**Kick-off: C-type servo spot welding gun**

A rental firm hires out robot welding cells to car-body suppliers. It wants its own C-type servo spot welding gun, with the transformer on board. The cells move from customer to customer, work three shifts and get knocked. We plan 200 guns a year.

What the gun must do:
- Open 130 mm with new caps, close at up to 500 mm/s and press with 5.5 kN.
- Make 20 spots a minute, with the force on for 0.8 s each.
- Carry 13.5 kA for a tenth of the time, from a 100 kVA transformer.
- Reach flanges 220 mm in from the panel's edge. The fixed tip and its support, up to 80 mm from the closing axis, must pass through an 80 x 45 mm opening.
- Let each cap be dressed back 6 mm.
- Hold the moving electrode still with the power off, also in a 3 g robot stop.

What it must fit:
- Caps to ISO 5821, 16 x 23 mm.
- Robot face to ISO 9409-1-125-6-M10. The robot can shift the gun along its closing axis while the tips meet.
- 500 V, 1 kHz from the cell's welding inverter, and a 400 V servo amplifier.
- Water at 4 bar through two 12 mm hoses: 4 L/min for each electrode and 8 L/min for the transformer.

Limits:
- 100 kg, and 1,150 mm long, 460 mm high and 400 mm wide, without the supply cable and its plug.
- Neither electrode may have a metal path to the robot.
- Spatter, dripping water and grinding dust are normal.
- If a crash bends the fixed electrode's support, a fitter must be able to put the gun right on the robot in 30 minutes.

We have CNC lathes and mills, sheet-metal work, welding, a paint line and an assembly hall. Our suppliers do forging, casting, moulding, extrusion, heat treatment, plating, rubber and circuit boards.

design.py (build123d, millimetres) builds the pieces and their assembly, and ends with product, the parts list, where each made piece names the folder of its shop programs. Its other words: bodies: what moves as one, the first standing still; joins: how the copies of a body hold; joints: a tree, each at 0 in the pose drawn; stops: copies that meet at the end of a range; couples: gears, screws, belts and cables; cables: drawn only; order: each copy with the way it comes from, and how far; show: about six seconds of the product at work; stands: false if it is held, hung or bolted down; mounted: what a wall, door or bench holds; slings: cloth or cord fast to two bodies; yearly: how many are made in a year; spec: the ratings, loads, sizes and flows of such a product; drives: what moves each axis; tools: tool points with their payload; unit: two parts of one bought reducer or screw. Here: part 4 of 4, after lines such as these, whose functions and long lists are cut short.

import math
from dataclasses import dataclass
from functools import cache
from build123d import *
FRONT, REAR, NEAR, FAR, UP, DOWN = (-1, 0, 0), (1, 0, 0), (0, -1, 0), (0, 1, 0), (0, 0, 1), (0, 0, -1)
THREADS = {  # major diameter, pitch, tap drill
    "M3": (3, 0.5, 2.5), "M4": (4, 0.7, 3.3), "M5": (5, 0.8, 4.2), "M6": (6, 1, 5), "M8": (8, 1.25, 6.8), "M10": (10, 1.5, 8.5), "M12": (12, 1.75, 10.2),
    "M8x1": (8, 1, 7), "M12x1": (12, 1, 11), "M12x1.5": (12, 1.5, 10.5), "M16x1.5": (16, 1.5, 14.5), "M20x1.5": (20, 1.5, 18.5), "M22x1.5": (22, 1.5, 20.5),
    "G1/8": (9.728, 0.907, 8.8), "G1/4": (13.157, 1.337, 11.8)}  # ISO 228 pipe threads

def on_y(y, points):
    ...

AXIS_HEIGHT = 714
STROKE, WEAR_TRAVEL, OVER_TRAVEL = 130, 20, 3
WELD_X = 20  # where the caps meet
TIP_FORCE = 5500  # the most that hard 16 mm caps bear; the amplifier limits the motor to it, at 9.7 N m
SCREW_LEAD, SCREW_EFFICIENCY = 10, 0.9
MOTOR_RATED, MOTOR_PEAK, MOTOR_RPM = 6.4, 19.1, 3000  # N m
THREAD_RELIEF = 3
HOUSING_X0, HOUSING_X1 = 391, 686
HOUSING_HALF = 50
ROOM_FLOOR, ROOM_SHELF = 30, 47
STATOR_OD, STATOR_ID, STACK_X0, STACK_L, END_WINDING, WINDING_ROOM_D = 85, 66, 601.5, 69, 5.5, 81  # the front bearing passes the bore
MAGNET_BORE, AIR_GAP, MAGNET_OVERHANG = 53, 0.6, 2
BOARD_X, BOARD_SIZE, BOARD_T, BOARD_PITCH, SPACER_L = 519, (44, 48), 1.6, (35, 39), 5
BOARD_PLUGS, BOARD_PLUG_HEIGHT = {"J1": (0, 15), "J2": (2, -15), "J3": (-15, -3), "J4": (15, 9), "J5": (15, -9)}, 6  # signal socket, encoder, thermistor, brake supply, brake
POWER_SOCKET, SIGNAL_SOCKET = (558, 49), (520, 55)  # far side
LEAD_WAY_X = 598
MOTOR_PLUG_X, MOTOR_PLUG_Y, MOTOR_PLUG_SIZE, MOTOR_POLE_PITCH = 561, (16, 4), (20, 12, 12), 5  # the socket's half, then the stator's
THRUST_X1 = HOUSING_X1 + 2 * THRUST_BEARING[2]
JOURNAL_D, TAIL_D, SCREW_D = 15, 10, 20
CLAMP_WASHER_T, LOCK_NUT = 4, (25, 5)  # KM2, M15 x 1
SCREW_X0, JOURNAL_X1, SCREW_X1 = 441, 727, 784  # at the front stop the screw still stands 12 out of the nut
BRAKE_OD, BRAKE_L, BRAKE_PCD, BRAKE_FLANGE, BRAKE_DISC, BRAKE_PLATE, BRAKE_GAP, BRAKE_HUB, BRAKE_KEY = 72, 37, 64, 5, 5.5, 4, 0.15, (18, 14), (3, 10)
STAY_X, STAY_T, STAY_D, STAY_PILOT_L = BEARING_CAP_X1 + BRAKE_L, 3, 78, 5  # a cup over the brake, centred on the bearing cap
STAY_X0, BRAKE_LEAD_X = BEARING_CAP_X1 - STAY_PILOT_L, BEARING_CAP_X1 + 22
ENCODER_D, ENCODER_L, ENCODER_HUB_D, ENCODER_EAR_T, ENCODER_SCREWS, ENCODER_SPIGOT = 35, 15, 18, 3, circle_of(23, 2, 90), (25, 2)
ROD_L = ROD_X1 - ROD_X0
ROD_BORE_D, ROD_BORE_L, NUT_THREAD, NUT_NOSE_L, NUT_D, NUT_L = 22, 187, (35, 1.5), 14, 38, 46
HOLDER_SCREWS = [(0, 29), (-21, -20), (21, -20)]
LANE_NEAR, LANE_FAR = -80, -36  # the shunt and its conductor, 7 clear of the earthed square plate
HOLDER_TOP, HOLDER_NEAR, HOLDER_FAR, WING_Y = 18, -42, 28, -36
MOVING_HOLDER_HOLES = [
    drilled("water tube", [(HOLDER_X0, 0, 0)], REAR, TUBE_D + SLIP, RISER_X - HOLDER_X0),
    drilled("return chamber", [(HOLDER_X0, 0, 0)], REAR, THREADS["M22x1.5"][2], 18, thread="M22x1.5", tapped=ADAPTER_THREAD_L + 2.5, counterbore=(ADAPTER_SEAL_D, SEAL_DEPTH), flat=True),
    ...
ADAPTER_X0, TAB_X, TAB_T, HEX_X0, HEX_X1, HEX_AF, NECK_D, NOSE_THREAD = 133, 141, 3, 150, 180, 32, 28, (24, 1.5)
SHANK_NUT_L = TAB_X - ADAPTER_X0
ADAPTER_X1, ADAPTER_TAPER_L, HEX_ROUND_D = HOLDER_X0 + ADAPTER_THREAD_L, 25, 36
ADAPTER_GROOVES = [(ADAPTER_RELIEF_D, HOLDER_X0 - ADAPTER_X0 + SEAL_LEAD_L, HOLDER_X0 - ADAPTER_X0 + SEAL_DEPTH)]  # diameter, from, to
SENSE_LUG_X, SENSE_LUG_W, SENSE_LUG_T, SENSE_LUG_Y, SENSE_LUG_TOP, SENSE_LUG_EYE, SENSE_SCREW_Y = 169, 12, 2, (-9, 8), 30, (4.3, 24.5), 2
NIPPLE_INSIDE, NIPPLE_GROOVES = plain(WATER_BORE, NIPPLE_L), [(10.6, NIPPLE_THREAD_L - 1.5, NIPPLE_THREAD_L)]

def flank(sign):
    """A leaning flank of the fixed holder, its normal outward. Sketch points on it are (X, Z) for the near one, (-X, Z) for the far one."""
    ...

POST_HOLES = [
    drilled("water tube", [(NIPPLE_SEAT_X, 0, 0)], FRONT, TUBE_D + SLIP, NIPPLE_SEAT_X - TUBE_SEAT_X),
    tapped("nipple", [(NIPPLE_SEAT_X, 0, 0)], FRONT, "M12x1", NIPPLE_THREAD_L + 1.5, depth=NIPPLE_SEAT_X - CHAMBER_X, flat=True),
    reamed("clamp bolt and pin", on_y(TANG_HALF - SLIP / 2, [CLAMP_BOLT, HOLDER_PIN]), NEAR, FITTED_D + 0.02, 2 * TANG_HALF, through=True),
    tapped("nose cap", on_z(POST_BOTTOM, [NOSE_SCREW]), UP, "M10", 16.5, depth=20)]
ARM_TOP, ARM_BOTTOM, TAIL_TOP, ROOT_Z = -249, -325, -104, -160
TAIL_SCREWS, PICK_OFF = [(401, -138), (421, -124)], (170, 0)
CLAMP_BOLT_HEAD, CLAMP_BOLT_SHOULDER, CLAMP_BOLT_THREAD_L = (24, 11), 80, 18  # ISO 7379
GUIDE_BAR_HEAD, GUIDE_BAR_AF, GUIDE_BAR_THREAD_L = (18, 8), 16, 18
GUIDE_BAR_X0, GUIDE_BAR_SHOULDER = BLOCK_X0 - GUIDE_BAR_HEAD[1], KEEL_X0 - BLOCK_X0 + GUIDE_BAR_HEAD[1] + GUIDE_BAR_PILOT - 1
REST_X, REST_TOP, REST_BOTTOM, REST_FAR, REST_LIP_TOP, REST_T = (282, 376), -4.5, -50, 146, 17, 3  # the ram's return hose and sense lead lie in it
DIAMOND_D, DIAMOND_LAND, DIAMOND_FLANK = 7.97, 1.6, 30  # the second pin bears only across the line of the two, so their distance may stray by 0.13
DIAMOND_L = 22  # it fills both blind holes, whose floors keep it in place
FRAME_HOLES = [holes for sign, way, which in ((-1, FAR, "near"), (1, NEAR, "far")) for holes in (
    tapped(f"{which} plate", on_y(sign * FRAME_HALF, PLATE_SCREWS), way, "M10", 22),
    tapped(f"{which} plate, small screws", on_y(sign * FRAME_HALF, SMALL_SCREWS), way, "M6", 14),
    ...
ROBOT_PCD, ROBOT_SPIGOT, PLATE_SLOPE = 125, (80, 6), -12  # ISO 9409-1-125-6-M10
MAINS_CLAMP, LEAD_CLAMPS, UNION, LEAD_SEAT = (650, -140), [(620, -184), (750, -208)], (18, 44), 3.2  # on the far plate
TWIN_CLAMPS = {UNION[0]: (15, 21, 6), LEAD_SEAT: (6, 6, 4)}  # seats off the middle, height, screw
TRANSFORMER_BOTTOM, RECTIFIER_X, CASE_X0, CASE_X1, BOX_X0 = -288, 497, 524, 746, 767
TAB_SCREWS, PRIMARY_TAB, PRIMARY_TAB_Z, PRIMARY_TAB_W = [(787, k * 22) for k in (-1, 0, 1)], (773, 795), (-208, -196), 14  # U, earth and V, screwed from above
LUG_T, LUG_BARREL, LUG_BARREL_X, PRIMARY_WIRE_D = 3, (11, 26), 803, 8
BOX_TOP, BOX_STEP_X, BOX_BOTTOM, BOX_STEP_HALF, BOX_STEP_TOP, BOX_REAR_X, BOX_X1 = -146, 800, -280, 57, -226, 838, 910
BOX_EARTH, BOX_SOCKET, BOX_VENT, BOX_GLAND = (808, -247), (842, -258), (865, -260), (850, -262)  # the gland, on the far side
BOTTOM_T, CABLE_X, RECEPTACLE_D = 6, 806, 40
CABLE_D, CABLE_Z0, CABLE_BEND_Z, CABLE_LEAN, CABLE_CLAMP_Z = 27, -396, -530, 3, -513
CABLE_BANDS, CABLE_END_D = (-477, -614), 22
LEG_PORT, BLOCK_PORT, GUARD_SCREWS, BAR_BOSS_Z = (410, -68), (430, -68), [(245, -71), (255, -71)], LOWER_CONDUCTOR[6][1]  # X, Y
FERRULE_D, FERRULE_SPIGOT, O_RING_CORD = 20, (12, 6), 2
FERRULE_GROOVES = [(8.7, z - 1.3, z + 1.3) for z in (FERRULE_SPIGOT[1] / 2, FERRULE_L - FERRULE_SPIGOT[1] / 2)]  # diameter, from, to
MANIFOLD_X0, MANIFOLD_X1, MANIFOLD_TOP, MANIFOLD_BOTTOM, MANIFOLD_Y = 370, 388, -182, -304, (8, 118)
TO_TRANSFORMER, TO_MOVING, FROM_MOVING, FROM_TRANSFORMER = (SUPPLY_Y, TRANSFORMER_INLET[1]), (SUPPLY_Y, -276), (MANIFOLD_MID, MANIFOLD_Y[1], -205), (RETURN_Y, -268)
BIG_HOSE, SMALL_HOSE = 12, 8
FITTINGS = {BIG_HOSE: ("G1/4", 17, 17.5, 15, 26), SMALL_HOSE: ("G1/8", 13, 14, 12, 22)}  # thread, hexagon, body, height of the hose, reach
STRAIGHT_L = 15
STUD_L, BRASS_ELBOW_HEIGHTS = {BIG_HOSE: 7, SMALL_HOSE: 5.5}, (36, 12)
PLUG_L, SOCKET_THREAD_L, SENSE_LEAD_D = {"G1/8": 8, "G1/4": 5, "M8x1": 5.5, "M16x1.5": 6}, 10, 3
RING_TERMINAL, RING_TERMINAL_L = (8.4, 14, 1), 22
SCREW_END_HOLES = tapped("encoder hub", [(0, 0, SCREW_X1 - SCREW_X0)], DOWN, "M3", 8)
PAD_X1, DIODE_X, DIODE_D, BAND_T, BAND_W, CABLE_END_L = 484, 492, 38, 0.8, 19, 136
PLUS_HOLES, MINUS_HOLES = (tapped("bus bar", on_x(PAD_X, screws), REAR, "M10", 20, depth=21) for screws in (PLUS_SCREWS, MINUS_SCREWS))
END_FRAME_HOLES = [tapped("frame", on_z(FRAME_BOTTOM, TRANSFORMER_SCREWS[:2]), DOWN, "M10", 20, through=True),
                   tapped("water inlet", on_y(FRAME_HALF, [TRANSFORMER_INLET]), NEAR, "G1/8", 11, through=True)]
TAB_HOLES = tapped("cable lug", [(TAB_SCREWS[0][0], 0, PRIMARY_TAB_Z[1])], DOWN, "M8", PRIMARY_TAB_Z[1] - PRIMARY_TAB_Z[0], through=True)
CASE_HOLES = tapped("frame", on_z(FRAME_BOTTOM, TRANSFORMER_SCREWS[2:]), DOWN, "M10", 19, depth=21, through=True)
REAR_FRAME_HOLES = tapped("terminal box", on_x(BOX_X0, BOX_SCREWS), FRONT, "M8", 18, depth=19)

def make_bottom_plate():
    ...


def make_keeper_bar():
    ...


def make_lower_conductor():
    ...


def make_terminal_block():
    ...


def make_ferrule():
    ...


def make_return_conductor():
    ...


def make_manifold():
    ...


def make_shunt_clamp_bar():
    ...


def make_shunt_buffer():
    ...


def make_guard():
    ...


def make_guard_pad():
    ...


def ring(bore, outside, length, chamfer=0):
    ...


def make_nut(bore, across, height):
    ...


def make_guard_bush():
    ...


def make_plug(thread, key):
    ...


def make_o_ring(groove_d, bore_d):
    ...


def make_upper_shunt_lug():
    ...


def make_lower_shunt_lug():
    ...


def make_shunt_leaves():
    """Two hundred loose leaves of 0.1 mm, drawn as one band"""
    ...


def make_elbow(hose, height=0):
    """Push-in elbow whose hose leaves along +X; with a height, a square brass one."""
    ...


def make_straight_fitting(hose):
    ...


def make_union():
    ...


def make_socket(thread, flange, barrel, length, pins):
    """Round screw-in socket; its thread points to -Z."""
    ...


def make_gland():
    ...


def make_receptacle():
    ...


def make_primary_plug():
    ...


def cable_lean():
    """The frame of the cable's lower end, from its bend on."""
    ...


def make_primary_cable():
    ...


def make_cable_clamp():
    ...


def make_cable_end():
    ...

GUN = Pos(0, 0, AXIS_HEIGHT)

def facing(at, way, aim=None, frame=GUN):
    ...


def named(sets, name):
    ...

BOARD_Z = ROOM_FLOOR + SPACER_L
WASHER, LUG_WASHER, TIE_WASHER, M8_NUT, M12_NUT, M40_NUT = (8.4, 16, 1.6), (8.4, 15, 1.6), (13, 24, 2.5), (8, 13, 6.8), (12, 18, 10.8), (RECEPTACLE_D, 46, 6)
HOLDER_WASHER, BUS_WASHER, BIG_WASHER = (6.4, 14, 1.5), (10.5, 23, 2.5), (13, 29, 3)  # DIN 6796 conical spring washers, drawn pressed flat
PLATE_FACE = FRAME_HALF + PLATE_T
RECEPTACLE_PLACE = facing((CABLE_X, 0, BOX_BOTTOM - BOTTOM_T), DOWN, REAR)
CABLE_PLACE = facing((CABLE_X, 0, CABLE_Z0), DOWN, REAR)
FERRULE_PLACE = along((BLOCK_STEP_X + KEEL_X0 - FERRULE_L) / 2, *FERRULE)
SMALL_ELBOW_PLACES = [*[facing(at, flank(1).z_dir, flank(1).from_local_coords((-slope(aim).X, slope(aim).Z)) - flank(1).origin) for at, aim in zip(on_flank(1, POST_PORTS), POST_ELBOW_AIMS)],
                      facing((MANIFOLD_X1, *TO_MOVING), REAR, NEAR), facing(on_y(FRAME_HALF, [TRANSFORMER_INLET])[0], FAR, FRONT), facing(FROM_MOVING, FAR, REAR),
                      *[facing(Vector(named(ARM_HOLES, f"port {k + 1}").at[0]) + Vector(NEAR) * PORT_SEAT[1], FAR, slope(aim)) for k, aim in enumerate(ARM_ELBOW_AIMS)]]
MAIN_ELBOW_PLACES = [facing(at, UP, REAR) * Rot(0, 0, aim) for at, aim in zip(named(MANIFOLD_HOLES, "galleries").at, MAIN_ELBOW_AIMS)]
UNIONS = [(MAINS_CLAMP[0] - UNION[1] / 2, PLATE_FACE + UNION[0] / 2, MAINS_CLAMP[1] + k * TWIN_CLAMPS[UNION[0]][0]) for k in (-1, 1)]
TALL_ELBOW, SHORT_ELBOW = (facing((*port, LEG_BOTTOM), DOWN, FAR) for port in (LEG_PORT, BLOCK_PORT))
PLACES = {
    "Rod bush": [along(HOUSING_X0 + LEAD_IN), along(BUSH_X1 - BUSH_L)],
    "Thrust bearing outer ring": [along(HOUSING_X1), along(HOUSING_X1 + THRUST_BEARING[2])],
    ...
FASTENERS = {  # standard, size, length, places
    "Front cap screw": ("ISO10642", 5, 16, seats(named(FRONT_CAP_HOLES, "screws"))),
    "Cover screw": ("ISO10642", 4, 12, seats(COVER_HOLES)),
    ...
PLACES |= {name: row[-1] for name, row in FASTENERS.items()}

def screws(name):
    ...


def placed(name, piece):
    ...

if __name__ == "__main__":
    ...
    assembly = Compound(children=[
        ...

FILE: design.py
        GUN * make_bottom_plate(),  # Bottom plate-1
        GUN * make_keeper_bar(),  # Keeper bar-1
        facing(on_y(-BOX_STEP_HALF, [BOX_SOCKET])[0], NEAR) * make_socket("M16x1.5", 19, 16, 12, 5),  # Monitor socket-1
        facing(on_y(-BOX_STEP_HALF, [BOX_VENT])[0], NEAR) * make_socket("M16x1.5", 19, 18, 9, 0),  # Breather-1
        facing(on_y(BOX_STEP_HALF, [BOX_GLAND])[0], FAR, UP) * make_gland(),  # Sense gland-1
        RECEPTACLE_PLACE * make_receptacle(),  # Primary receptacle-1
        facing((CABLE_X, 0, BOX_BOTTOM), UP, FAR) * make_nut(*M40_NUT),  # Receptacle nut-1
        RECEPTACLE_PLACE * make_primary_plug(),  # Primary plug-1
        CABLE_PLACE * make_primary_cable(),  # Primary cable-1
        CABLE_PLACE * Pos(0, 0, CABLE_Z0 - CABLE_BANDS[0]) * ring(CABLE_D, CABLE_D + 1, 9),  # Upper cable band-1
        CABLE_PLACE * cable_lean() * Pos(0, 0, CABLE_BEND_Z - CABLE_BANDS[1]) * ring(CABLE_D - 0.2, CABLE_D + 1, 9),  # Lower cable band-1
        CABLE_PLACE * Pos(0, 0, CABLE_Z0 - CABLE_CLAMP_Z) * make_cable_clamp(),  # Cable clamp-1
        CABLE_PLACE * cable_lean() * Pos(0, 0, CABLE_END_L) * make_cable_end(),  # Cable end-1

        GUN * make_upper_shunt_lug(),  # Upper shunt lug-1
        GUN * make_shunt_leaves(),  # Shunt leaves-1
        GUN * make_lower_shunt_lug(),  # Lower shunt lug-1
        GUN * make_shunt_clamp_bar(),  # Shunt clamp bar-1
        *placed("Shunt washer", ring(*WASHER)),  # Shunt washer
        GUN * make_shunt_buffer(),  # Shunt buffer-1
        GUN * make_guard(),  # Shunt guard-1
        GUN * make_guard_pad(),  # Guard pad-1
        *placed("Guard bush", make_guard_bush()),  # Guard bush
        *placed("Bus washer", ring(*BUS_WASHER)),  # Bus washer
        GUN * make_lower_conductor(),  # Lower conductor-1
        GUN * make_terminal_block(),  # Terminal block-1
        FERRULE_PLACE * make_ferrule(),  # Water ferrule-1
        *placed("Ferrule O-ring", make_o_ring(FERRULE_GROOVES[0][0], FERRULE_SPIGOT[0])),  # Ferrule O-ring
        GUN * make_return_conductor(),  # Return conductor-1
        GUN * make_manifold(),  # Water manifold-1
        *placed("Fine plug", make_plug("M8x1", 4)),  # Fine plug
        *placed("Water plug", make_plug("G1/8", 5)),  # Water plug
        *placed("Gallery plug", make_plug("G1/4", 6)),  # Gallery plug
        *placed("Large elbow", make_elbow(BIG_HOSE)),  # Large elbow
        *placed("Small elbow", make_elbow(SMALL_HOSE)),  # Small elbow
        TALL_ELBOW * make_elbow(SMALL_HOSE, BRASS_ELBOW_HEIGHTS[0]),  # Tall brass elbow-1
        SHORT_ELBOW * make_elbow(SMALL_HOSE, BRASS_ELBOW_HEIGHTS[1]),  # Short brass elbow-1
        *placed("Small fitting", make_straight_fitting(SMALL_HOSE)),  # Small fitting
        *placed("Main fitting", make_union()),  # Main fitting

        *screws("Front cap screw"),  # Front cap screw
        *screws("Cover screw"),  # Cover screw
        *screws("Board screw"),  # Board screw
        *screws("Flange screw"),  # Flange screw
        *screws("Bearing cap screw"),  # Bearing cap screw
        *screws("Brake screw"),  # Brake screw
        *screws("Encoder screw"),  # Encoder screw
        *screws("Can screw"),  # Can screw
        *screws("Housing earth screw"),  # Housing earth screw
        *screws("Hub screw"),  # Hub screw
        *screws("Motor plug screw"),  # Motor plug screw
        *screws("Shield screw"),  # Shield screw
        *screws("Collar screw"),  # Collar screw
        *screws("Rod screw"),  # Rod screw
        *screws("Guide rod screw"),  # Guide rod screw
        *screws("Holder screw"),  # Holder screw
        *screws("Sense lug screw"),  # Sense lug screw
        *screws("Upper shunt screw"),  # Upper shunt screw
        *screws("Lower shunt screw"),  # Lower shunt screw
        *screws("Guard screw"),  # Guard screw
        *screws("Block screw"),  # Block screw
        *screws("Gauge screw"),  # Gauge screw
        *screws("Nose screw"),  # Nose screw
        *screws("Hose clamp screw"),  # Hose clamp screw
        *screws("Lead clamp screw"),  # Lead clamp screw
        *screws("Pick-off screw"),  # Pick-off screw
        *screws("Root screw"),  # Root screw
        *screws("Tail screw"),  # Tail screw
        *screws("Tie screw"),  # Tie screw
        *screws("Hose rest screw"),  # Hose rest screw
        *screws("Keel screw"),  # Keel screw
        *screws("Transformer screw"),  # Transformer screw
        *screws("Plate screw"),  # Plate screw
        *screws("Small plate screw"),  # Small plate screw
        *screws("Box side screw"),  # Box side screw
        *screws("Adapter screw"),  # Adapter screw
        *screws("Tie bolt"),  # Tie bolt
        *screws("Lug screw"),  # Lug screw
        *screws("Earth screw"),  # Earth screw
        *screws("Lid screw"),  # Lid screw
        *screws("Box screw"),  # Box screw
        *screws("Box earth screw"),  # Box earth screw
        *screws("Bottom screw"),  # Bottom screw
        *screws("Keeper screw"),  # Keeper screw
        *screws("Plus screw"),  # Plus screw
        *screws("Minus screw"),  # Minus screw
        *screws("Manifold screw"),  # Manifold screw
        *screws("Buffer screw"),  # Buffer screw
    ])


# ================================================================ the product
def copies(*names):
    return [f"{name}-{k + 1}" for name in names for k in range(len(PLACES.get(name, [GUN])))]


def spot(point):
    return [round(v, 3) for v in Vector(point) + Vector(0, 0, AXIS_HEIGHT)]


def way_of(vector):
    return [round(v, 4) for v in Vector(vector).normalized()]


def thread(male, d, pitch, z0, z1):
    return {"male": male, "d": d, "pitch": pitch, "from": [0, 0, z0], "to": [0, 0, z1]}


def stud(name, length):
    return [thread(True, *THREADS[name][:2], 0, -length)]


def tapped_in(*sets):
    return [{"male": False, "d": THREADS[holes.thread][0], "pitch": THREADS[holes.thread][1], "from": list(at), "to": list(Vector(at) + Vector(holes.way) * holes.tapped)}
            for holes in sets for at in holes.at]


def made(material, finish, **more):
    return {"material": material, "finish": finish, **more}


def bought(what, material, finish, **more):
    return {"bought": what, "material": material, "finish": finish, **more}


ALUMINIUM, HARD_ALUMINIUM, LAMINATE, STEEL = "aluminium 6061-T6", "aluminium 7075-T6", "phenolic laminate", "steel C45"
GREEN_GREY, PALE_GREEN, DARK_GREY, FRAME_GREY, BROWN = "#a9b39c paint", "#c6d4bf paint", "#4d5052 paint", "#8b9286 paint", "#6b4526 plastic"
OLIVE = "#a09d6e paint"  # anti-spatter lacquer
ARM_ALLOY = "phosphor bronze"
ELECTRODE_ALLOY = "copper"
MADE = {
    "Housing": made(ALUMINIUM, GREEN_GREY), "Top cover": made(ALUMINIUM, DARK_GREY), "Cover gasket": made("rubber NBR", "black rubber"), "Front cap": made(ALUMINIUM, "aluminium"),
    "Bearing flange": made(ALUMINIUM, GREEN_GREY), "Bearing cap": made(ALUMINIUM, "aluminium"), "Encoder stay": made(ALUMINIUM, "aluminium"),
    "Motor can": made("aluminium A356", GREEN_GREY), "Terminal board": made("FR4", "green plastic"),
    "Rotor shaft": made("alloy steel 42CrMo4", "steel"), "Clamp washer": made(STEEL, "blackened steel"),
    "Rod": made("hardened shaft steel", "chrome", threads=[thread(False, *NUT_THREAD, ROD_L, ROD_L - NUT_NOSE_L - 1)]), "Guide rod": made("hardened shaft steel", "chrome"),
    "Stop collar": made(STEEL, "blackened steel"), "Rod head": made(STEEL, "zinc steel"), "Head bush": made(LAMINATE, BROWN), "Head insulator": made(LAMINATE, BROWN),
    "Moving holder": made(ELECTRODE_ALLOY, OLIVE, threads=tapped_in(named(MOVING_HOLDER_HOLES, "return chamber"))),
    "Electrode adapter": made(ELECTRODE_ALLOY, "nickel", threads=[thread(True, *NOSE_THREAD, 0, SHANK_NUT_L + 0.5), thread(True, *THREADS["M22x1.5"][:2], ADAPTER_GROOVES[0][2], ADAPTER_X1 - ADAPTER_X0)]),
    "Spatter tab": made("brass C260", "nickel"), "Shank nut": made("brass C360", "brass", threads=[thread(False, *NOSE_THREAD, 0, SHANK_NUT_L)]), "Sense lug": made("brass C260", "nickel"),
    "Shank": made(ELECTRODE_ALLOY, "copper"), "Shank sleeve": made(LAMINATE, "black plastic"), "Long water tube": made("copper", "copper"),

    "Fixed holder": made(ARM_ALLOY, OLIVE, threads=tapped_in(named(POST_HOLES, "nipple"))),
    "Cap nipple": made(ELECTRODE_ALLOY, "copper", threads=[thread(True, *THREADS["M12x1"][:2], 0, NIPPLE_GROOVES[0][1])]), "Short water tube": made("copper", "copper"),
    "Arm": made(ARM_ALLOY, OLIVE), "Clamp block": made("brass C360", OLIVE), "Nose cap": made("brass C360", OLIVE),
    "Root insulator": made(LAMINATE, "black plastic"), "Root sleeve": made(LAMINATE, BROWN), "Pin sleeve": made(LAMINATE, BROWN), "Tail pad": made(LAMINATE, BROWN),
    "Square plate": made(STEEL, "zinc steel"), "Arm bracket": made(HARD_ALUMINIUM, FRAME_GREY),
    "Guide bar": made("alloy steel 42CrMo4", "blackened steel", threads=[thread(True, *THREADS["M10"][:2], GUIDE_BAR_SHOULDER + THREAD_RELIEF, GUIDE_BAR_SHOULDER + GUIDE_BAR_THREAD_L)]),
    "Hose rest": made("stainless steel 304", "stainless steel"),
    "Centre frame": made(HARD_ALUMINIUM, FRAME_GREY, threads=tapped_in(named(FRAME_HOLES, "guide bar"))),
    "Near side plate": made(HARD_ALUMINIUM, PALE_GREEN), "Far side plate": made(HARD_ALUMINIUM, PALE_GREEN), "Cross tube": made(ALUMINIUM, "aluminium"), "Boss": made(HARD_ALUMINIUM, PALE_GREEN),
    "Robot adapter": made(HARD_ALUMINIUM, "aluminium"), "Rating plate": made("aluminium 5052-H32", "aluminium"),
    "Terminal box": made(ALUMINIUM, FRAME_GREY), "Box gasket": made("rubber NBR", "black rubber"), "Bottom plate": made(ALUMINIUM, "aluminium"), "Keeper bar": made(ALUMINIUM, "aluminium"),
    "Box lid": made(ALUMINIUM, FRAME_GREY), "Lid gasket": made("rubber NBR", "black rubber"), "Guard pad": made(LAMINATE, BROWN),
    "Shunt clamp bar": made("stainless steel 304", "stainless steel"), "Shunt buffer": made(LAMINATE, "#6a6c6a plastic"), "Shunt guard": made("aluminium 5052-H32", PALE_GREEN),
    "Lower conductor": made("copper", "copper"), "Terminal block": made("copper", "copper"),
    "Water ferrule": made(LAMINATE, "#9a5a2c plastic"),  # keeps the welding current off the earthed frame
    "Return conductor": made("copper", "copper"), "Water manifold": made(ALUMINIUM, "aluminium")}

MOTOR = f"frameless servo motor {STATOR_OD} x {STACK_L}, bore {MAGNET_BORE}, 400 V, {MOTOR_RATED} N m, with thermistor"
BALL_SCREW = f"ball screw {SCREW_D} x {SCREW_LEAD} with machined end and thread-nosed nut with grease port and air holes, 17 kN"
BRAKE = "spring-applied holding brake 72 x 37 with keyed hub, 2 N m, 24 V 15 W"
ENCODER = "multi-turn absolute kit encoder 35 with centring spigot and screwed hub, bore 10, 19 bit, 5 V"
TRANSFORMER = "medium-frequency welding transformer with rectifier, thermal switches and earthing resistor, 100 kVA, 500 V 1 kHz to 9 V DC, water-cooled"
MOTOR_PLUG = "keyed latching plug and header, 3 poles, 630 V 20 A"
SHUNT = "tinned laminated copper shunt 44 x 20, leaves of 0.1, press-welded ends"
HARNESS = "primary cable 3 x 25 mm2 with 150 A plug"
BOUGHT = {
    "Board spacer": bought("spacer sleeve 3.2 x 6 x 5", "PA6", "white plastic"),
    "Rod bush": bought("wrapped composite bush 40 x 44 x 40 with grease hole", "steel", "bronze", grams=79), "Guide bush": bought("sintered bronze bush 16 x 22 x 20", "sintered bronze", "bronze"),
    "Bearing spring": bought("wave spring washer for a 65 mm bearing seat, free height 3.5, 90 N at 1.5", "spring steel", "blackened steel"),
    "Motor header": bought(MOTOR_PLUG, "PA6-GF30", "green plastic", grams=8), "Motor plug": bought(MOTOR_PLUG, "PA6-GF30", "green plastic", grams=7),
    "Spatter scraper": bought("scraper ring 40 x 48 x 1", "brass", "brass"),
    "Rod wiper": bought("wiper ring 40 x 48 x 4", "rubber NBR", "black rubber"), "Guide wiper": bought("wiper ring 16 x 22 x 4", "rubber NBR", "black rubber"),
    "Stator": bought(MOTOR, "steel", "steel", grams=1150), "Stator windings": bought(MOTOR, "copper", "copper", grams=105), "Magnet ring": bought(MOTOR, "steel", "nickel", grams=600),
    "Front bearing outer ring": bought("deep groove ball bearing 6810 ZZ, 50 x 65 x 7", "steel", "steel", grams=34),
    "Front bearing inner ring": bought("deep groove ball bearing 6810 ZZ, 50 x 65 x 7", "steel", "steel", grams=18),
    "Thrust bearing outer ring": bought("angular contact ball bearing 7205 B, 25 x 52 x 15", "steel", "steel", grams=90),
    "Thrust bearing inner ring": bought("angular contact ball bearing 7205 B, 25 x 52 x 15", "steel", "steel", grams=40),
    "Lip seal": bought("shaft seal 10 x 22 x 7", "rubber NBR", "black rubber"),
    "Brake body": bought(BRAKE, "steel", "blackened steel", grams=570), "Brake armature": bought(BRAKE, "steel", "steel", grams=113), "Brake disc": bought(BRAKE, "steel", "dark grey plastic", grams=53),
    "Encoder": bought(ENCODER, "PBT-GF30", "black plastic", grams=25), "Encoder hub": bought(ENCODER, "steel", "steel", grams=12),
    "Housing plug": bought("socket plug M16 x 1.5", "steel", "zinc steel", threads=stud("M16x1.5", PLUG_L["M16x1.5"])),
    "Power socket": bought("M23 power socket, 6 poles, 630 V 28 A", "brass", "nickel", grams=60, threads=stud("M20x1.5", SOCKET_THREAD_L)),
    "Signal socket": bought("M17 signal socket, 8 poles, 60 V 3.6 A", "brass", "nickel", grams=35, threads=stud("M16x1.5", SOCKET_THREAD_L)),
    "Grease nipple": bought("grease nipple DIN 71412 A M6", "steel", "zinc steel", threads=stud("M6", 5.5)),
    "Actuator vent": bought("sintered breather filter G1/8", "brass", "brass", threads=stud("G1/8", STUD_L[SMALL_HOSE])),
    "Ball screw": bought(BALL_SCREW, "steel", "steel", threads=[thread(True, JOURNAL_D, 1, THRUST_X1 + 1 - SCREW_X0, JOURNAL_X1 - SCREW_X0), *tapped_in(SCREW_END_HOLES)]),
    "Ball nut": bought(BALL_SCREW, "steel", "steel", threads=[thread(True, *NUT_THREAD, 0, NUT_NOSE_L)]),
    "Rotor key": bought("parallel key DIN6885 A 5 x 5 x 25", STEEL, "steel"), "Brake key": bought("parallel key DIN6885 A 3 x 3 x 10", STEEL, "steel"),
    "Lock nut": bought("bearing nut KM2, M15 x 1", "steel", "steel", threads=[thread(False, JOURNAL_D, 1, 0, LOCK_NUT[1])]),
    "Damper": bought("buffer pad 21.4 x 10, 90 Shore A", "rubber NBR", "black rubber"),
    "Head dowel": {"bought": "ISO2338 5x12"}, "Bracket dowel": {"bought": "ISO2338 10x24"}, "Adapter dowel": {"bought": "ISO2338 10x24"}, "Transformer dowel": {"bought": "ISO2338 8x20"},
    "Transformer diamond pin": bought(f"hardened diamond locating pin 8 x {DIAMOND_L}, press-fit shank, head {DIAMOND_D} with lands of {DIAMOND_LAND}", "hardened shaft steel", "steel"),
    "Root dowel": bought("hardened pull dowel ISO 8735 16 x 80", "hardened shaft steel", "steel"), "Holder dowel": bought("hardened pull dowel ISO 8735 16 x 60", "hardened shaft steel", "steel"),
    "Clamp bolt": bought("fitted shoulder screw ISO 7379 16 x 80, M12, 12.9, zinc flake", "alloy steel 42CrMo4", "zinc steel",
                         threads=[thread(True, *THREADS["M12"][:2], -CLAMP_BOLT_SHOULDER - THREAD_RELIEF, -CLAMP_BOLT_SHOULDER - CLAMP_BOLT_THREAD_L)]),
    "Bus washer": bought("conical spring washer DIN 6796 M10", "spring steel", "zinc steel"), "Tie washer": {"bought": "ISO7089 M12"},
    "Cable lug": bought("right-angled crimp lug 25 mm2, M8, narrow palm", "copper", "tin"), "Lug washer": bought("small washer ISO 7092 M8", "steel", "zinc steel"),
    "Earth lug": bought("right-angled crimp lug 25 mm2, M8, narrow palm", "copper", "tin"), "Earth lock washer": bought("serrated lock washer DIN 6798 A M8", "spring steel", "zinc steel"),
    "Guard bush": bought("insulating shoulder bush for M4, 6 x 4.8", "PBT-GF30", "black plastic"),
    "Holder washer": bought("conical spring washer DIN 6796 M6", "spring steel", "blackened steel"), "Pick-off terminal": bought("crimp ring terminal M8", "copper", "tin"),
    "Electrode cap": bought("electrode cap ISO 5821 16 x 23, CuCrZr", "copper", "copper"),
    "Clamp bolt washer": bought("heavy washer DIN 6340 17 x 40 x 6", "steel", "zinc steel"), "Clamp nut washer": bought("conical spring washer DIN 6796 M12", "spring steel", "zinc steel"),
    "Clamp nut": {"bought": "ISO4032 M12"}, "Lead clamp": bought("twin clamp for 3 mm leads", "PA6", "black plastic"),
    "Hose clamp": bought("twin pipe clamp 18 mm", "PA6", "black plastic"), "Hose rest nut": {"bought": "ISO4032 M8"}, "Shunt washer": {"bought": "ISO7089 M8"},
    "Rectifier housing": bought(TRANSFORMER, "aluminium", "aluminium"), "Front end frame": bought(TRANSFORMER, "aluminium", "aluminium", threads=tapped_in(*END_FRAME_HOLES)),
    "Transformer case": bought(TRANSFORMER, "aluminium", "#c47b1e paint", threads=tapped_in(CASE_HOLES)), "Rear end frame": bought(TRANSFORMER, "aluminium", "aluminium", threads=tapped_in(REAR_FRAME_HOLES)),
    "Core": bought(TRANSFORMER, "steel", "blackened steel", grams=8000), "Core bands": bought(TRANSFORMER, "steel", "steel"), "Primary winding": bought(TRANSFORMER, "copper", "#8a3b1c paint", grams=3200),
    "Secondary winding": bought(TRANSFORMER, "copper", "copper", grams=3400), "Coil barriers": bought(TRANSFORMER, LAMINATE, "#d9c98f plastic"), "Diodes": bought(TRANSFORMER, "copper", "white plastic"),
    "Plus terminal": bought(TRANSFORMER, "copper", "copper", threads=tapped_in(PLUS_HOLES)), "Minus terminal": bought(TRANSFORMER, "copper", "copper", threads=tapped_in(MINUS_HOLES)),
    "Terminal plate": bought(TRANSFORMER, LAMINATE, BROWN), "Primary terminal": bought(TRANSFORMER, "copper", "tin", threads=tapped_in(TAB_HOLES)),
    "Earth terminal": bought(TRANSFORMER, "copper", "tin", threads=tapped_in(TAB_HOLES)),
    "Monitor socket": bought("M12 socket, 5 poles, 60 V 4 A", "brass", "nickel", grams=20, threads=stud("M16x1.5", SOCKET_THREAD_L)),
    "Breather": bought("pressure-equalising breather M16 x 1.5", "brass", "nickel", grams=18, threads=stud("M16x1.5", SOCKET_THREAD_L)),
    "Sense gland": bought("cable gland M16 x 1.5 for two 3 mm leads", "brass", "nickel", grams=25, threads=stud("M16x1.5", SOCKET_THREAD_L)),
    "Primary receptacle": bought("primary receptacle, 3 poles, 690 V 150 A", "PA6-GF30", "black plastic", grams=220, threads=[thread(True, RECEPTACLE_D, 1.5, 0, -BOTTOM_T - 10), thread(True, 46, 2, 4.5, 24)]),
    "Receptacle nut": bought("lock nut M40 x 1.5", "brass", "nickel", threads=[thread(False, RECEPTACLE_D, 1.5, 0, M40_NUT[2])]),
    "Primary plug": bought(HARNESS, "PA6-GF30", "#22252a plastic", grams=380, threads=[thread(False, 46, 2, 4.5, 24)]), "Primary cable": bought(HARNESS, "rubber CR", "black rubber", grams=330),
    "Upper cable band": bought(HARNESS, "steel", "stainless steel"), "Lower cable band": bought(HARNESS, "steel", "stainless steel"),
    "Cable clamp": bought(HARNESS, "aluminium", "aluminium"), "Cable end": bought(HARNESS, "aluminium", "aluminium"),
    "Upper shunt lug": bought(SHUNT, "copper", "copper"), "Shunt leaves": bought(SHUNT, "copper", "tin"), "Lower shunt lug": bought(SHUNT, "copper", "copper"),
    "Ferrule O-ring": {"bought": "ORING 8x2"}, "Adapter O-ring": {"bought": "ORING 19x2"},
    "Fine plug": bought("socket plug DIN 906 M8 x 1", "brass", "brass", threads=stud("M8x1", PLUG_L["M8x1"])),
    "Water plug": bought("socket plug DIN 906 G1/8", "brass", "nickel", threads=stud("G1/8", PLUG_L["G1/8"])),
    "Gallery plug": bought("socket plug DIN 906 G1/4, short", "brass", "brass", threads=stud("G1/4", PLUG_L["G1/4"])),
    "Large elbow": bought("compact water elbow G1/4 for 12 mm hose, push-in, 10 bar", "PBT-GF30", "black plastic", grams=34, threads=stud("G1/4", STUD_L[BIG_HOSE])),
    "Small elbow": bought("compact water elbow G1/8 for 8 mm hose, push-in, 10 bar", "PBT-GF30", "black plastic", grams=15, threads=stud("G1/8", STUD_L[SMALL_HOSE])),
    "Tall brass elbow": bought("long push-in elbow G1/8, 8 mm tube, swivelling, 10 bar", "brass", "brass", threads=stud("G1/8", STUD_L[SMALL_HOSE])),
    "Short brass elbow": bought("block push-in elbow G1/8, 8 mm tube, swivelling, 10 bar", "brass", "brass", threads=stud("G1/8", STUD_L[SMALL_HOSE])),
    "Small fitting": bought("push-in fitting G1/8, 8 mm tube, 10 bar", "brass", "nickel", threads=stud("G1/8", STUD_L[SMALL_HOSE])),
    "Main fitting": bought("push-in union, 12 mm tube, 10 bar", "brass", "nickel")}
BLACK_SCREWS = ("Keel screw", "Plate screw", "Plus screw", "Box earth screw", "Housing earth screw", "Holder screw", "Nose screw", "Pick-off screw", "Hose rest screw", "Upper shunt screw", "Lower shunt screw")
BOUGHT |= {name: {"bought": f"{standard} M{d}x{length}", "finish": "blackened steel" if name in BLACK_SCREWS else "zinc steel"} for name, (standard, d, length, _) in FASTENERS.items()}

TRANSFORMER_PARTS = copies(*[name for name, piece in BOUGHT.items() if piece["bought"] == TRANSFORMER])
HARNESS_PARTS = copies(*[name for name, piece in BOUGHT.items() if piece["bought"] == HARNESS])
PLUGS, SMALL_ELBOWS, SMALL_FITTINGS, WASHERS, BUS_WASHERS = (copies(name) for name in ("Water plug", "Small elbow", "Small fitting", "Shunt washer", "Bus washer"))
RAM = copies("Ball nut", "Rod", "Guide rod", "Stop collar", "Collar screw", "Rod head", "Head dowel", "Rod screw", "Guide rod screw", "Head bush", "Head insulator", "Holder washer", "Holder screw",
             "Moving holder", "Electrode adapter", "Adapter O-ring", "Spatter tab", "Shank nut", "Sense lug", "Sense lug screw", "Shank", "Shank sleeve", "Long water tube", "Upper shunt lug",
             "Upper shunt screw") + ["Electrode cap-1", "Fine plug-1", "Fine plug-2", "Large elbow-1", PLUGS[0], SMALL_FITTINGS[0], *WASHERS[:2]]
ROTOR = copies("Rotor shaft", "Magnet ring", "Front bearing inner ring", "Thrust bearing inner ring", "Ball screw", "Rotor key", "Clamp washer", "Lock nut", "Brake key", "Brake disc", "Encoder hub", "Hub screw")


def put(what, way=None, travel=0):
    names = what if isinstance(what, list) else [what] if what[0] == "@" or what[-1].isdigit() else copies(what)
    return {"put": names, "from": way_of(way), "travel": travel} if way else {"put": names}


def drive_in(name, first=0, last=None):
    _, _, length, places = FASTENERS[name]
    return put(copies(name)[first:last], Plane(places[first]).z_dir, length + 2)


def group(name, way, travel, *steps):
    return [{"group": name, "steps": list(steps)}, put("@" + name, way, travel)]


ORDER = [
    put(TRANSFORMER_PARTS), *group("pinned frame", UP, 20, put("Centre frame"), put(copies("Transformer dowel", "Transformer diamond pin"), DOWN, 12)), drive_in("Transformer screw"),
    put("Terminal box", REAR, 35), drive_in("Box screw"), drive_in("Box earth screw"), put(copies("Monitor socket", "Breather"), NEAR, 15), put("Sense gland", FAR, 15),
    put("Box gasket", DOWN, 10),
    *group("socket plate", DOWN, 30, put("Bottom plate"), put("Primary receptacle", DOWN, 20), put("Receptacle nut", UP, 15), put("Keeper bar", UP, 10), drive_in("Keeper screw")),
    drive_in("Bottom screw"), put(copies("Earth lug", "Cable lug"), UP, 80), put(copies("Earth lock washer", "Lug washer"), UP, 50), drive_in("Earth screw"), drive_in("Lug screw"),
    put("Lid gasket", UP, 10), put("Box lid", UP, 10), drive_in("Lid screw"),
    put("Bracket dowel", FRONT, 15), *group("bracket", FRONT, 30, put("Arm bracket"), put("Hose rest", FAR, 10), drive_in("Hose rest screw"), put("Hose rest nut", FAR, 12)),
    put("Guide bar", FRONT, 115), put("Root dowel", NEAR, 45),
    *group("actuator", UP, 100,
           put("Housing"), put("Damper", FRONT, 195), put("Rod bush-2", FRONT, 100), put("Rod bush-1", FRONT, 45), put("Bearing spring", REAR, 105), put(copies("Stator", "Stator windings"), REAR, 95),
           *group("spindle", REAR, 455,  # built on the bench, where each press bears on its own ring; the rod is in its bushes before the magnets reach the stator
                  put("Rotor shaft"), put("Magnet ring", FRONT, 95), put(copies("Front bearing outer ring", "Front bearing inner ring"), FRONT, 15), put("Bearing flange", REAR, 40),
                  *[put([f"Thrust bearing outer ring-{k}", f"Thrust bearing inner ring-{k}"], REAR, 35) for k in (1, 2)],
                  *group("screw drive", FRONT, 205, put(copies("Ball screw", "Ball nut")), put("Rod", FRONT, 50), put("Rotor key", DOWN, 10)),
                  put("Clamp washer", REAR, 75), put("Lock nut", REAR, 70)),
           drive_in("Flange screw"), drive_in("Shield screw"),
           *group("sealed cap", REAR, 75, put("Bearing cap"), put("Lip seal", FRONT, 25)), drive_in("Bearing cap screw"),
           put("Brake key", DOWN, 10), put(copies("Brake body", "Brake armature", "Brake disc"), REAR, 55), put("Encoder stay", REAR, 55), drive_in("Brake screw"),
           put(copies("Encoder", "Encoder hub"), REAR, 20), drive_in("Encoder screw"), drive_in("Hub screw"), put("Motor can", REAR, 100), drive_in("Can screw"),
           *group("guide", FRONT, 205, put("Guide rod"), put("Stop collar", REAR, 10), drive_in("Collar screw"), put("Guide bush", FRONT, 180)),
           *group("wiper cap", FRONT, 160, put("Front cap"), put("Spatter scraper", REAR, 10), put("Rod wiper", REAR, 10), put("Guide wiper", FRONT, 10)), drive_in("Front cap screw"),
           drive_in("Housing earth screw"), put("Head dowel", FRONT, 15),
           *group("head", FRONT, 15, put("Rod head"), put("Head bush", REAR, 20), put("Holder washer", REAR, 10)), drive_in("Rod screw"), drive_in("Guide rod screw"),
           put("Board spacer", UP, 45), put("Terminal board", UP, 40), drive_in("Board screw"), put(copies("Power socket", "Signal socket", "Actuator vent"), FAR, 15),
           put(copies("Motor header", "Motor plug"), UP, 45), drive_in("Motor plug screw"), put("Grease nipple", UP, 20),
           put("Housing plug", NEAR, 10), put("Cover gasket", UP, 15), put("Top cover", UP, 15), drive_in("Cover screw")),
    drive_in("Tie screw"),  # they draw the loose keel against the bracket, and so flush with the frame; only then is it clamped
    drive_in("Keel screw", 0, 3), drive_in("Keel screw", 3),
    *group("robot side", FAR, 20, put("Robot adapter"), put("Adapter dowel", NEAR, 20), put("Far side plate", NEAR, 20), drive_in("Adapter screw")),
    drive_in("Plate screw", 7), drive_in("Small plate screw", 3), drive_in("Box side screw", 2),
    put("Cross tube", NEAR, 150), put("Near side plate", NEAR, 20), drive_in("Plate screw", 0, 7), drive_in("Small plate screw", 0, 3), drive_in("Box side screw", 0, 2),
    put("Boss", NEAR, 40), put("Tie washer", FAR, 95), drive_in("Tie bolt"), put("Rating plate", NEAR, 5), put(SMALL_ELBOWS[3], FAR, 10),
    put(copies("Main fitting", "Lead clamp"), FAR, 10), put("Hose clamp", FAR, 25), drive_in("Hose clamp screw"), drive_in("Lead clamp screw"),
    put("Return conductor", DOWN, 180), put(BUS_WASHERS[2:4], FRONT, 5), drive_in("Minus screw"),
    *group("manifold", FRONT, 30, put("Water manifold"), put(copies("Large elbow")[2:], UP, 10), put([SMALL_ELBOWS[2], *SMALL_FITTINGS[1:3]], REAR, 10), put(SMALL_ELBOWS[4], FAR, 10),
           put(SMALL_FITTINGS[3:], FRONT, 10)),
    drive_in("Manifold screw"), put("Root insulator-1", NEAR, 50),
    *group("arm", NEAR, 80, put("Arm"), put(copies("Root sleeve", "Pin sleeve"), NEAR, 30), put("Tail pad", UP, 5), put(PLUGS[7:], REAR, 15), put(SMALL_ELBOWS[5:], FAR, 10),
           put("Pick-off terminal", DOWN, 5), drive_in("Pick-off screw"), drive_in("Gauge screw"), put("Clamp block", NEAR, 10), drive_in("Block screw")),
    put("Root insulator-2", NEAR, 20), put("Square plate", NEAR, 20), drive_in("Root screw"), put(BUS_WASHERS[4:], FAR, 5), drive_in("Tail screw"),
    put("Shunt buffer", FRONT, 30), drive_in("Buffer screw"),
    *group("ferrule", FRONT, 15, put("Water ferrule"), put("Ferrule O-ring-1", FRONT, 8), put("Ferrule O-ring-2", REAR, 8)),
    *group("terminal block", FRONT, 30, put("Terminal block"), put(PLUGS[5:7], NEAR, 10), put("Short brass elbow", DOWN, 10)),
    *group("lower conductor", NEAR, 60, put("Lower conductor"), put("Gallery plug", REAR, 10), put("Tall brass elbow", DOWN, 10), put("Large elbow-2", NEAR, 10)),
    put(BUS_WASHERS[:2], FRONT, 5), drive_in("Plus screw"),
    put("Head insulator", FRONT, 10),
    *group("moving electrode", FRONT, 30,
           put("Moving holder"), put("Long water tube", FRONT, 30), put("Fine plug-1", FRONT, 10), put("Fine plug-2", DOWN, 10), put([PLUGS[0], SMALL_FITTINGS[0]], FAR, 10), put("Large elbow-1", NEAR, 10),
           *group("adapter", FRONT, 175, put("Electrode adapter"), put("Adapter O-ring", REAR, 15)), put("Sense lug", UP, 10), drive_in("Sense lug screw"), put("Spatter tab", FRONT, 115), put("Shank nut", FRONT, 110),
           *group("shank", FRONT, 125, put("Shank"), put("Shank sleeve", REAR, 100), put("Electrode cap-1", FRONT, 15))),
    *[{"put": [screw], "path": [[37, 0, 0], [0, 0, math.copysign(35, z)]]} for screw, (_, z) in zip(copies("Holder screw"), HOLDER_SCREWS)],
    put(copies("Upper shunt lug", "Shunt leaves", "Lower shunt lug"), NEAR, 80), put(WASHERS, DOWN, 12), drive_in("Upper shunt screw"),
    put("Shunt clamp bar", NEAR, 55), drive_in("Lower shunt screw"), put("Guard pad", DOWN, 5), put("Shunt guard", NEAR, 50), put("Guard bush", DOWN, 8), drive_in("Guard screw"),
    *group("fixed electrode", FRONT, 125,
           put("Fixed holder"), put("Short water tube", REAR, 20), put("Cap nipple", REAR, 25), *[put(plug, Plane(place).z_dir, 12) for plug, place in zip(PLUGS[1:5], PLACES["Water plug"][1:5])],
           put("Fine plug-3", FRONT, 10), put(SMALL_ELBOWS[:2], flank(1).z_dir, 10), put("Electrode cap-2", REAR, 15)),
    put("Clamp bolt washer", NEAR, 10), put("Clamp bolt", NEAR, 100), put("Holder dowel", FAR, 65), put("Clamp nut washer", FAR, 20), put("Clamp nut", FAR, 15),
    put("Nose cap", DOWN, 25), drive_in("Nose screw"), put(HARNESS_PARTS, DOWN, 30)]


def run(corners, radius, body="frame"):
    """A stretch of cable or hose along rounded corners."""
    spots = [Vector(corner) for corner in corners]
    ways = [(b - a).normalized() for a, b in zip(spots, spots[1:])]
    through = [(spots[0], ways[0])]
    for corner, back, on in zip(spots[1:], ways, ways[1:]):
        leg = radius * math.tan(math.radians(back.get_angle(on)) / 2)
        through += [(corner - back * leg, back), (corner + on * leg, on)]
    return [[body, spot(at), way_of(way)] for at, way in [*through, (spots[-1], ways[-1])]]


def cable(d, finish, *runs):
    """Between two runs it hangs in a free loop."""
    return {"d": d, "finish": finish, "through": [point for stretch in runs for point in stretch]}


def from_elbow(place, hose, out, height=0):
    """A hose's end in its elbow, and a point so far out of the mouth."""
    return [(GUN.inverse() * place * Pos(FITTINGS[hose][4] + reach, 0, height or FITTINGS[hose][3])).position for reach in (-HOSE_GRIP, out)]


def from_fitting(place, out):
    return [(GUN.inverse() * place * Pos(0, 0, STRAIGHT_L + reach)).position for reach in (-HOSE_GRIP, out)]


def from_board(plug, z):
    x, y = BOARD_PLUGS[plug]
    return [(BOARD_X + x, y, BOARD_Z + BOARD_T + BOARD_PLUG_HEIGHT), (BOARD_X + x, y, z)]


def to_monitor_socket(k):
    """The upper (1) or lower (-1) sense lead's way through the clamps on the far side plate and into the terminal box."""
    dz, y = 2.5 * k, PLATE_FACE + LEAD_SEAT / 2
    clamped = [(x + dx, y, z + k * TWIN_CLAMPS[LEAD_SEAT][0]) for x, z in LEAD_CLAMPS for dx in (-15, 15)]
    z = BOX_GLAND[1] + dz
    return [*clamped, (815, 92, z), (BOX_GLAND[0], 92, z), (BOX_GLAND[0], -15, z), (BOX_SOCKET[0] + 3, -32, BOX_SOCKET[1] + dz), (BOX_SOCKET[0] + 3, MONITOR_Y, BOX_SOCKET[1] + dz)]


def to_union(k):
    return [Vector(UNIONS[k]) + Vector(reach, 0, 0) for reach in (-60, HOSE_GRIP)]


def from_motor_plug(k, half, z):
    x, y = MOTOR_PLUG_X + k * MOTOR_POLE_PITCH, MOTOR_PLUG_Y[half]
    return [(x, y, ROOM_FLOOR + MOTOR_PLUG_SIZE[2] - 3), (x, y, z)]


HOSE_GRIP, HOSE_BEND, LEAD_BEND, LOOP_Y = 10, 26, 10, LANE_NEAR - FITTINGS[BIG_HOSE][3]
SOCKET_Y, MONITOR_Y, RETURN_LOOP_Y, LEAD_LOOP_Y = HOUSING_HALF - SOCKET_THREAD_L, SOCKET_THREAD_L - BOX_STEP_HALF, MANIFOLD_Y[1] + FITTINGS[SMALL_HOSE][3], REST_FAR - 8
RECEPTACLE_TOP, WINDING_TOP, ENCODER_LEAD_X = BOX_BOTTOM + 10, (STATOR_OD - 6) / 2, STAY_X + 10
PICK_OFF_LEAD_Z = ARM_BOTTOM - SENSE_LEAD_D / 2 - 1
GREEN_HOSE, RED_HOSE, DARK_HOSE = "#7fc4a4 plastic", "#8c4a3a plastic", "#33302e plastic"
PHASES = ((-1, "brown plastic"), (0, "black plastic"), (1, "grey plastic"))
RAM_RETURN, TRANSFORMER_FEED, TRANSFORMER_RETURN, ARM_FEED, ARM_RETURN = PLACES["Small fitting"]
# Rails, all from cabinets on the floor, which hold the breakers and fuses; the cell's two-channel stop blocks the inverter and is of category 1:
# the amplifier first brakes the ram at peak torque, in 4 mm from full speed, then takes its torque off and drops the holding brake.
#   Weld inverter, 500 V 1 kHz, 150 A thermal: primary cable and plug, 25 mm2 wires and lugs to the U, V and earth terminals; out 9 V DC, 13.5 kA, by bus bars, shunt and arm to the caps.
#   Servo amplifier, 3 x 400 V, 5.5 A rated and 17 A peak: power socket, three 1.5 mm2 leads to the header, plug and leads of the stator; its shell earths the housing.
#   Amplifier's brake output, 24 V 0.62 A: power socket, board J4, suppressor, J5, brake lead.
#   Amplifier's encoder port, 5 V 0.15 A and 3.6 V back-up: signal socket, board J1, J2, encoder lead; the motor's thermistor by J3 on the same cable.
#   Weld timer's 24 V 20 mA inputs: monitor socket, transformer's thermal switches and the two tip-voltage leads.
#   Water, 4 bar: from two unions on the far side plate to the manifold; three parallel circuits, to the transformer, the moving cap, and the arm with the fixed cap.
CABLES = [
    cable(BIG_HOSE, GREEN_HOSE, run([*from_elbow(PLACES["Large elbow"][0], BIG_HOSE, 70), (378, LOOP_Y, -49)], 150, "ram"),
          run([(389, LOOP_Y, -170), *from_elbow(PLACES["Large elbow"][1], BIG_HOSE, 38)[::-1]], 80)),
    cable(SMALL_HOSE, GREEN_HOSE, run([*from_elbow(SMALL_ELBOW_PLACES[2], SMALL_HOSE, 20), *from_elbow(TALL_ELBOW, SMALL_HOSE, 20, BRASS_ELBOW_HEIGHTS[0])[::-1]], HOSE_BEND)),
    cable(SMALL_HOSE, RED_HOSE, run([*from_fitting(RAM_RETURN, RETURN_LOOP_Y - HOLDER_FAR - STRAIGHT_L), (REST_X[1], RETURN_LOOP_Y, 0)], HOSE_BEND, "ram"),
          run(from_elbow(SMALL_ELBOW_PLACES[4], SMALL_HOSE, 5)[::-1], 0)),
    cable(SMALL_HOSE, GREEN_HOSE, run([from_fitting(TRANSFORMER_FEED, 0)[0], from_elbow(SMALL_ELBOW_PLACES[3], SMALL_HOSE, 0)[0]], 0)),
    cable(SMALL_HOSE, RED_HOSE, run([from_elbow(SHORT_ELBOW, SMALL_HOSE, 0, BRASS_ELBOW_HEIGHTS[1])[0], (BLOCK_PORT[0], *FROM_TRANSFORMER), from_fitting(TRANSFORMER_RETURN, 0)[0]], HOSE_BEND)),
    cable(SMALL_HOSE, RED_HOSE, run([*from_fitting(ARM_FEED, 15), (316, 66, -250), *from_elbow(SMALL_ELBOW_PLACES[7], SMALL_HOSE, 17)[::-1]], HOSE_BEND)),
    cable(SMALL_HOSE, DARK_HOSE, run([*from_fitting(ARM_RETURN, 14), (318, 75, -272), *from_elbow(SMALL_ELBOW_PLACES[8], SMALL_HOSE, 18)[::-1]], HOSE_BEND)),
    cable(SMALL_HOSE, RED_HOSE, run([*from_elbow(SMALL_ELBOW_PLACES[5], SMALL_HOSE, 20), (35, 42, -262), *from_elbow(SMALL_ELBOW_PLACES[0], SMALL_HOSE, 13)[::-1]], HOSE_BEND)),
    cable(SMALL_HOSE, DARK_HOSE, run([*from_elbow(SMALL_ELBOW_PLACES[6], SMALL_HOSE, 25), (25, 42, -312), *from_elbow(SMALL_ELBOW_PLACES[1], SMALL_HOSE, 16)[::-1]], HOSE_BEND)),
    cable(BIG_HOSE, GREEN_HOSE, run([*from_elbow(MAIN_ELBOW_PLACES[0], BIG_HOSE, 20), *to_union(0)], 60)),
    cable(BIG_HOSE, RED_HOSE, run([*from_elbow(MAIN_ELBOW_PLACES[1], BIG_HOSE, 40), *to_union(1)], 60)),
    *[cable(PRIMARY_WIRE_D, colour, run([(CABLE_X, y / 2, RECEPTACLE_TOP), (CABLE_X, y / 2, RECEPTACLE_TOP + 10), (LUG_BARREL_X, y, PRIMARY_TAB_Z[1] - LUG_BARREL[1] - 10),
                                         (LUG_BARREL_X, y, PRIMARY_TAB_Z[1] - 10)], HOSE_BEND)) for (_, y), colour in zip(TAB_SCREWS, ("black rubber", "#9ab52c plastic", "black rubber"))],
    *[cable(2.4, colour, run([(LEAD_WAY_X + 1.8, 2.7 * k, WINDING_TOP), (LEAD_WAY_X + 1.8, 2.7 * k, 60 - 2.7 * k), *from_motor_plug(k, 1, 60 - 2.7 * k)[::-1]], LEAD_BEND)) for k, colour in PHASES],
    *[cable(2.4, colour, run([*from_motor_plug(k, 0, POWER_SOCKET[1] + 4), (POWER_SOCKET[0] + 3 * k + 2, SOCKET_Y, POWER_SOCKET[1] + 4)], LEAD_BEND)) for k, colour in PHASES],
    cable(2.4, "white plastic", run([(LEAD_WAY_X - 1, -3, WINDING_TOP - 0.5), (LEAD_WAY_X - 1, -3, 58), *from_board("J3", 58)[::-1]], LEAD_BEND)),
    cable(3, "red plastic", run([(BRAKE_LEAD_X, 2.2, BRAKE_OD / 2), (BRAKE_LEAD_X, 2.2, 52.7), (650, 2.2, 52.7), (620, -9, 52.7), *from_board("J5", 52.7)[::-1]], LEAD_BEND)),
    cable(3, "red plastic", run([*from_board("J4", 53), (POWER_SOCKET[0] - 4, 24, POWER_SOCKET[1] - 1), (POWER_SOCKET[0] - 4, SOCKET_Y, POWER_SOCKET[1] - 1)], LEAD_BEND)),
    cable(3.8, "grey plastic", run([(ENCODER_LEAD_X, -2, ENCODER_D / 2), (ENCODER_LEAD_X, -2, 55), (650, -2, 55), (620, -15, 55), *from_board("J2", 55)[::-1]], 12)),
    cable(3.8, "grey plastic", run([*from_board("J1", SIGNAL_SOCKET[1]), (BOARD_X, SOCKET_Y, SIGNAL_SOCKET[1])], 12)),
    cable(3, "white plastic", run([(BOX_X0, -22, BOX_SOCKET[1]), (BOX_SOCKET[0] - 3, -22, BOX_SOCKET[1]), (BOX_SOCKET[0] - 3, MONITOR_Y, BOX_SOCKET[1])], LEAD_BEND)),
    cable(SENSE_LEAD_D, "black rubber", run([(SENSE_LUG_X, SENSE_LUG_Y[0] + SENSE_LUG_T, SENSE_LUG_EYE[1]), (SENSE_LUG_X, 40, SENSE_LUG_EYE[1]), (175, LEAD_LOOP_Y, -2), (REST_X[1], LEAD_LOOP_Y, -2)], LEAD_BEND, "ram"),
          run([(450, LEAD_LOOP_Y, -205), (450, LEAD_LOOP_Y, -230), (480, 95, -225), *to_monitor_socket(1)], LEAD_BEND)),
    cable(SENSE_LEAD_D, "black rubber", run([(PICK_OFF[0], RING_TERMINAL[1], PICK_OFF_LEAD_Z), (PICK_OFF[0], 36, PICK_OFF_LEAD_Z), (215, 45, -316), (322, 112, -246), (365, 124, -288), (440, 124, -282),
                                             (490, 97, -232), *to_monitor_socket(-1)], LEAD_BEND))]

FORCE_PER_TORQUE = 2 * math.pi * SCREW_EFFICIENCY * 1000 / SCREW_LEAD
product = {
    "name": "C-type servo spot welding gun",
    "yearly": 200,
    "pieces": {name: {"folder": name.lower().replace(" ", "_"), **piece} for name, piece in MADE.items()} | BOUGHT,
    "bodies": {"frame": [], "ram": RAM, "rotor": ROTOR},
    # Screws and the lock nut are set with thread locker, pipe threads with sealant, and the faces of flange, can, caps and terminal box with liquid gasket
    "joins": [
        *[[copy, "Housing-1", "press"] for copy in copies("Rod bush", "Guide bush")], ["Stator-1", "Housing-1", "glue"], ["Damper-1", "Housing-1", "glue"],
        *[[copy, "Front cap-1", "press"] for copy in copies("Rod wiper", "Guide wiper")], ["Lip seal-1", "Bearing cap-1", "press"],
        ["Magnet ring-1", "Rotor shaft-1", "glue"], *[[copy, "Rotor shaft-1", "press"] for copy in copies("Front bearing inner ring", "Thrust bearing inner ring")],
        ["Head dowel-1", "Rod-1", "press"], ["Root dowel-1", "Arm bracket-1", "press"], ["Holder dowel-1", "Arm-1", "press"],
        *[[copy, "Centre frame-1", "press"] for copy in copies("Bracket dowel", "Transformer dowel", "Transformer diamond pin")], *[[copy, "Hose clamp-1", "clamp"] for copy in copies("Main fitting")],
        *[[copy, "Robot adapter-1", "press"] for copy in copies("Adapter dowel")],
        ["Ball nut-1", "Rod-1", "glue"],  # retaining compound in the thread, which the squeeze's torque would undo
        ["Shank-1", "Electrode adapter-1", "press"], ["Electrode cap-1", "Shank-1", "press"], ["Electrode cap-2", "Cap nipple-1", "press"],  # self-holding tapers, twisted off to change
        ["Long water tube-1", "Moving holder-1", "solder"], ["Short water tube-1", "Fixed holder-1", "solder"],  # tin-silver, which leaves the copper hard; they bear no load and seal nothing from the outside
        ["Shank sleeve-1", "Shank-1", "glue"], ["Tail pad-1", "Arm-1", "glue"], ["Rating plate-1", "Near side plate-1", "glue"]],

    "joints": [{"name": "electrode", "type": "slide", "on": "frame", "moves": "ram", "at": spot((HOUSING_X0, 0, 0)), "axis": list(REAR), "range": [0, STROKE]},  # with new caps; the controller moves its zero forward as they wear
               {"name": "rotor", "type": "hinge", "on": "frame", "moves": "rotor", "at": spot((HOUSING_X1, 0, 0)), "axis": list(REAR)}],
    "stops": [{"joint": "electrode", "at": 0, "between": ["Electrode cap-1", "Electrode cap-2"]}],
    "couples": [{"follows": "rotor", "drive": "electrode", "ratio": -360 / SCREW_LEAD, "between": ["Ball screw-1", "Ball nut-1"], "unit": True}],
    "drives": [{"joint": "electrode", "by": ["Stator-1", "Magnet ring-1"], "rated": round(MOTOR_RATED * FORCE_PER_TORQUE), "peak": round(MOTOR_PEAK * FORCE_PER_TORQUE),
                "speed": MOTOR_RPM * SCREW_LEAD / 60, "brake": True}],
    "tools": [{"on": "Electrode cap-1", "at": spot((WELD_X, 0, 0)), "payload_kg": 0}],
    "slings": [["Shunt leaves-1", "frame", "ram"]],  # a pack of copper foils that rolls like a strap
    "cables": CABLES,
    "order": ORDER,
    "show": [{"move": {"electrode": STROKE}, "seconds": 1.2}, {"move": {"electrode": 15}, "seconds": 1}, {"move": {"electrode": 0}, "seconds": 0.5}, {"light": True, "seconds": 0.5},
             {"move": {"electrode": 30}, "seconds": 0.5}, {"move": {"electrode": 0}, "seconds": 0.6}, {"light": True, "seconds": 0.5}, {"move": {"electrode": STROKE}, "seconds": 1.2}],
    "stands": False,
    "mounted": ["Robot adapter-1"],
    "spec": {
        "grams": 82000,
        "mates": [["Robot adapter-1", f"PCD {ROBOT_PCD}"]],
        "loads": [{"on": cap, "newtons": TIP_FORCE, "way": list(way), "at": spot((WELD_X, 0, 0))} for cap, way in zip(copies("Electrode cap"), (REAR, FRONT))],
        "flows": [{"of": "water", "bar": 4, "in": spot(inlet), "out": spot(outlet), "bore": 1} for inlet, outlet in (  # the narrowest way is the 1 mm ring round a water tube
            (from_elbow(PLACES["Large elbow"][0], BIG_HOSE, 0)[0], from_fitting(RAM_RETURN, 0)[0]),
            (from_elbow(SMALL_ELBOW_PLACES[0], SMALL_HOSE, 0)[0], from_elbow(SMALL_ELBOW_PLACES[1], SMALL_HOSE, 0)[0]),
            *[(from_elbow(SMALL_ELBOW_PLACES[k], SMALL_HOSE, 0)[0], from_elbow(SMALL_ELBOW_PLACES[k + 2], SMALL_HOSE, 0)[0]) for k in (5, 6)],
            (from_elbow(TALL_ELBOW, SMALL_HOSE, 0, BRASS_ELBOW_HEIGHTS[0])[0], from_elbow(PLACES["Large elbow"][1], BIG_HOSE, 0)[0]))]}}
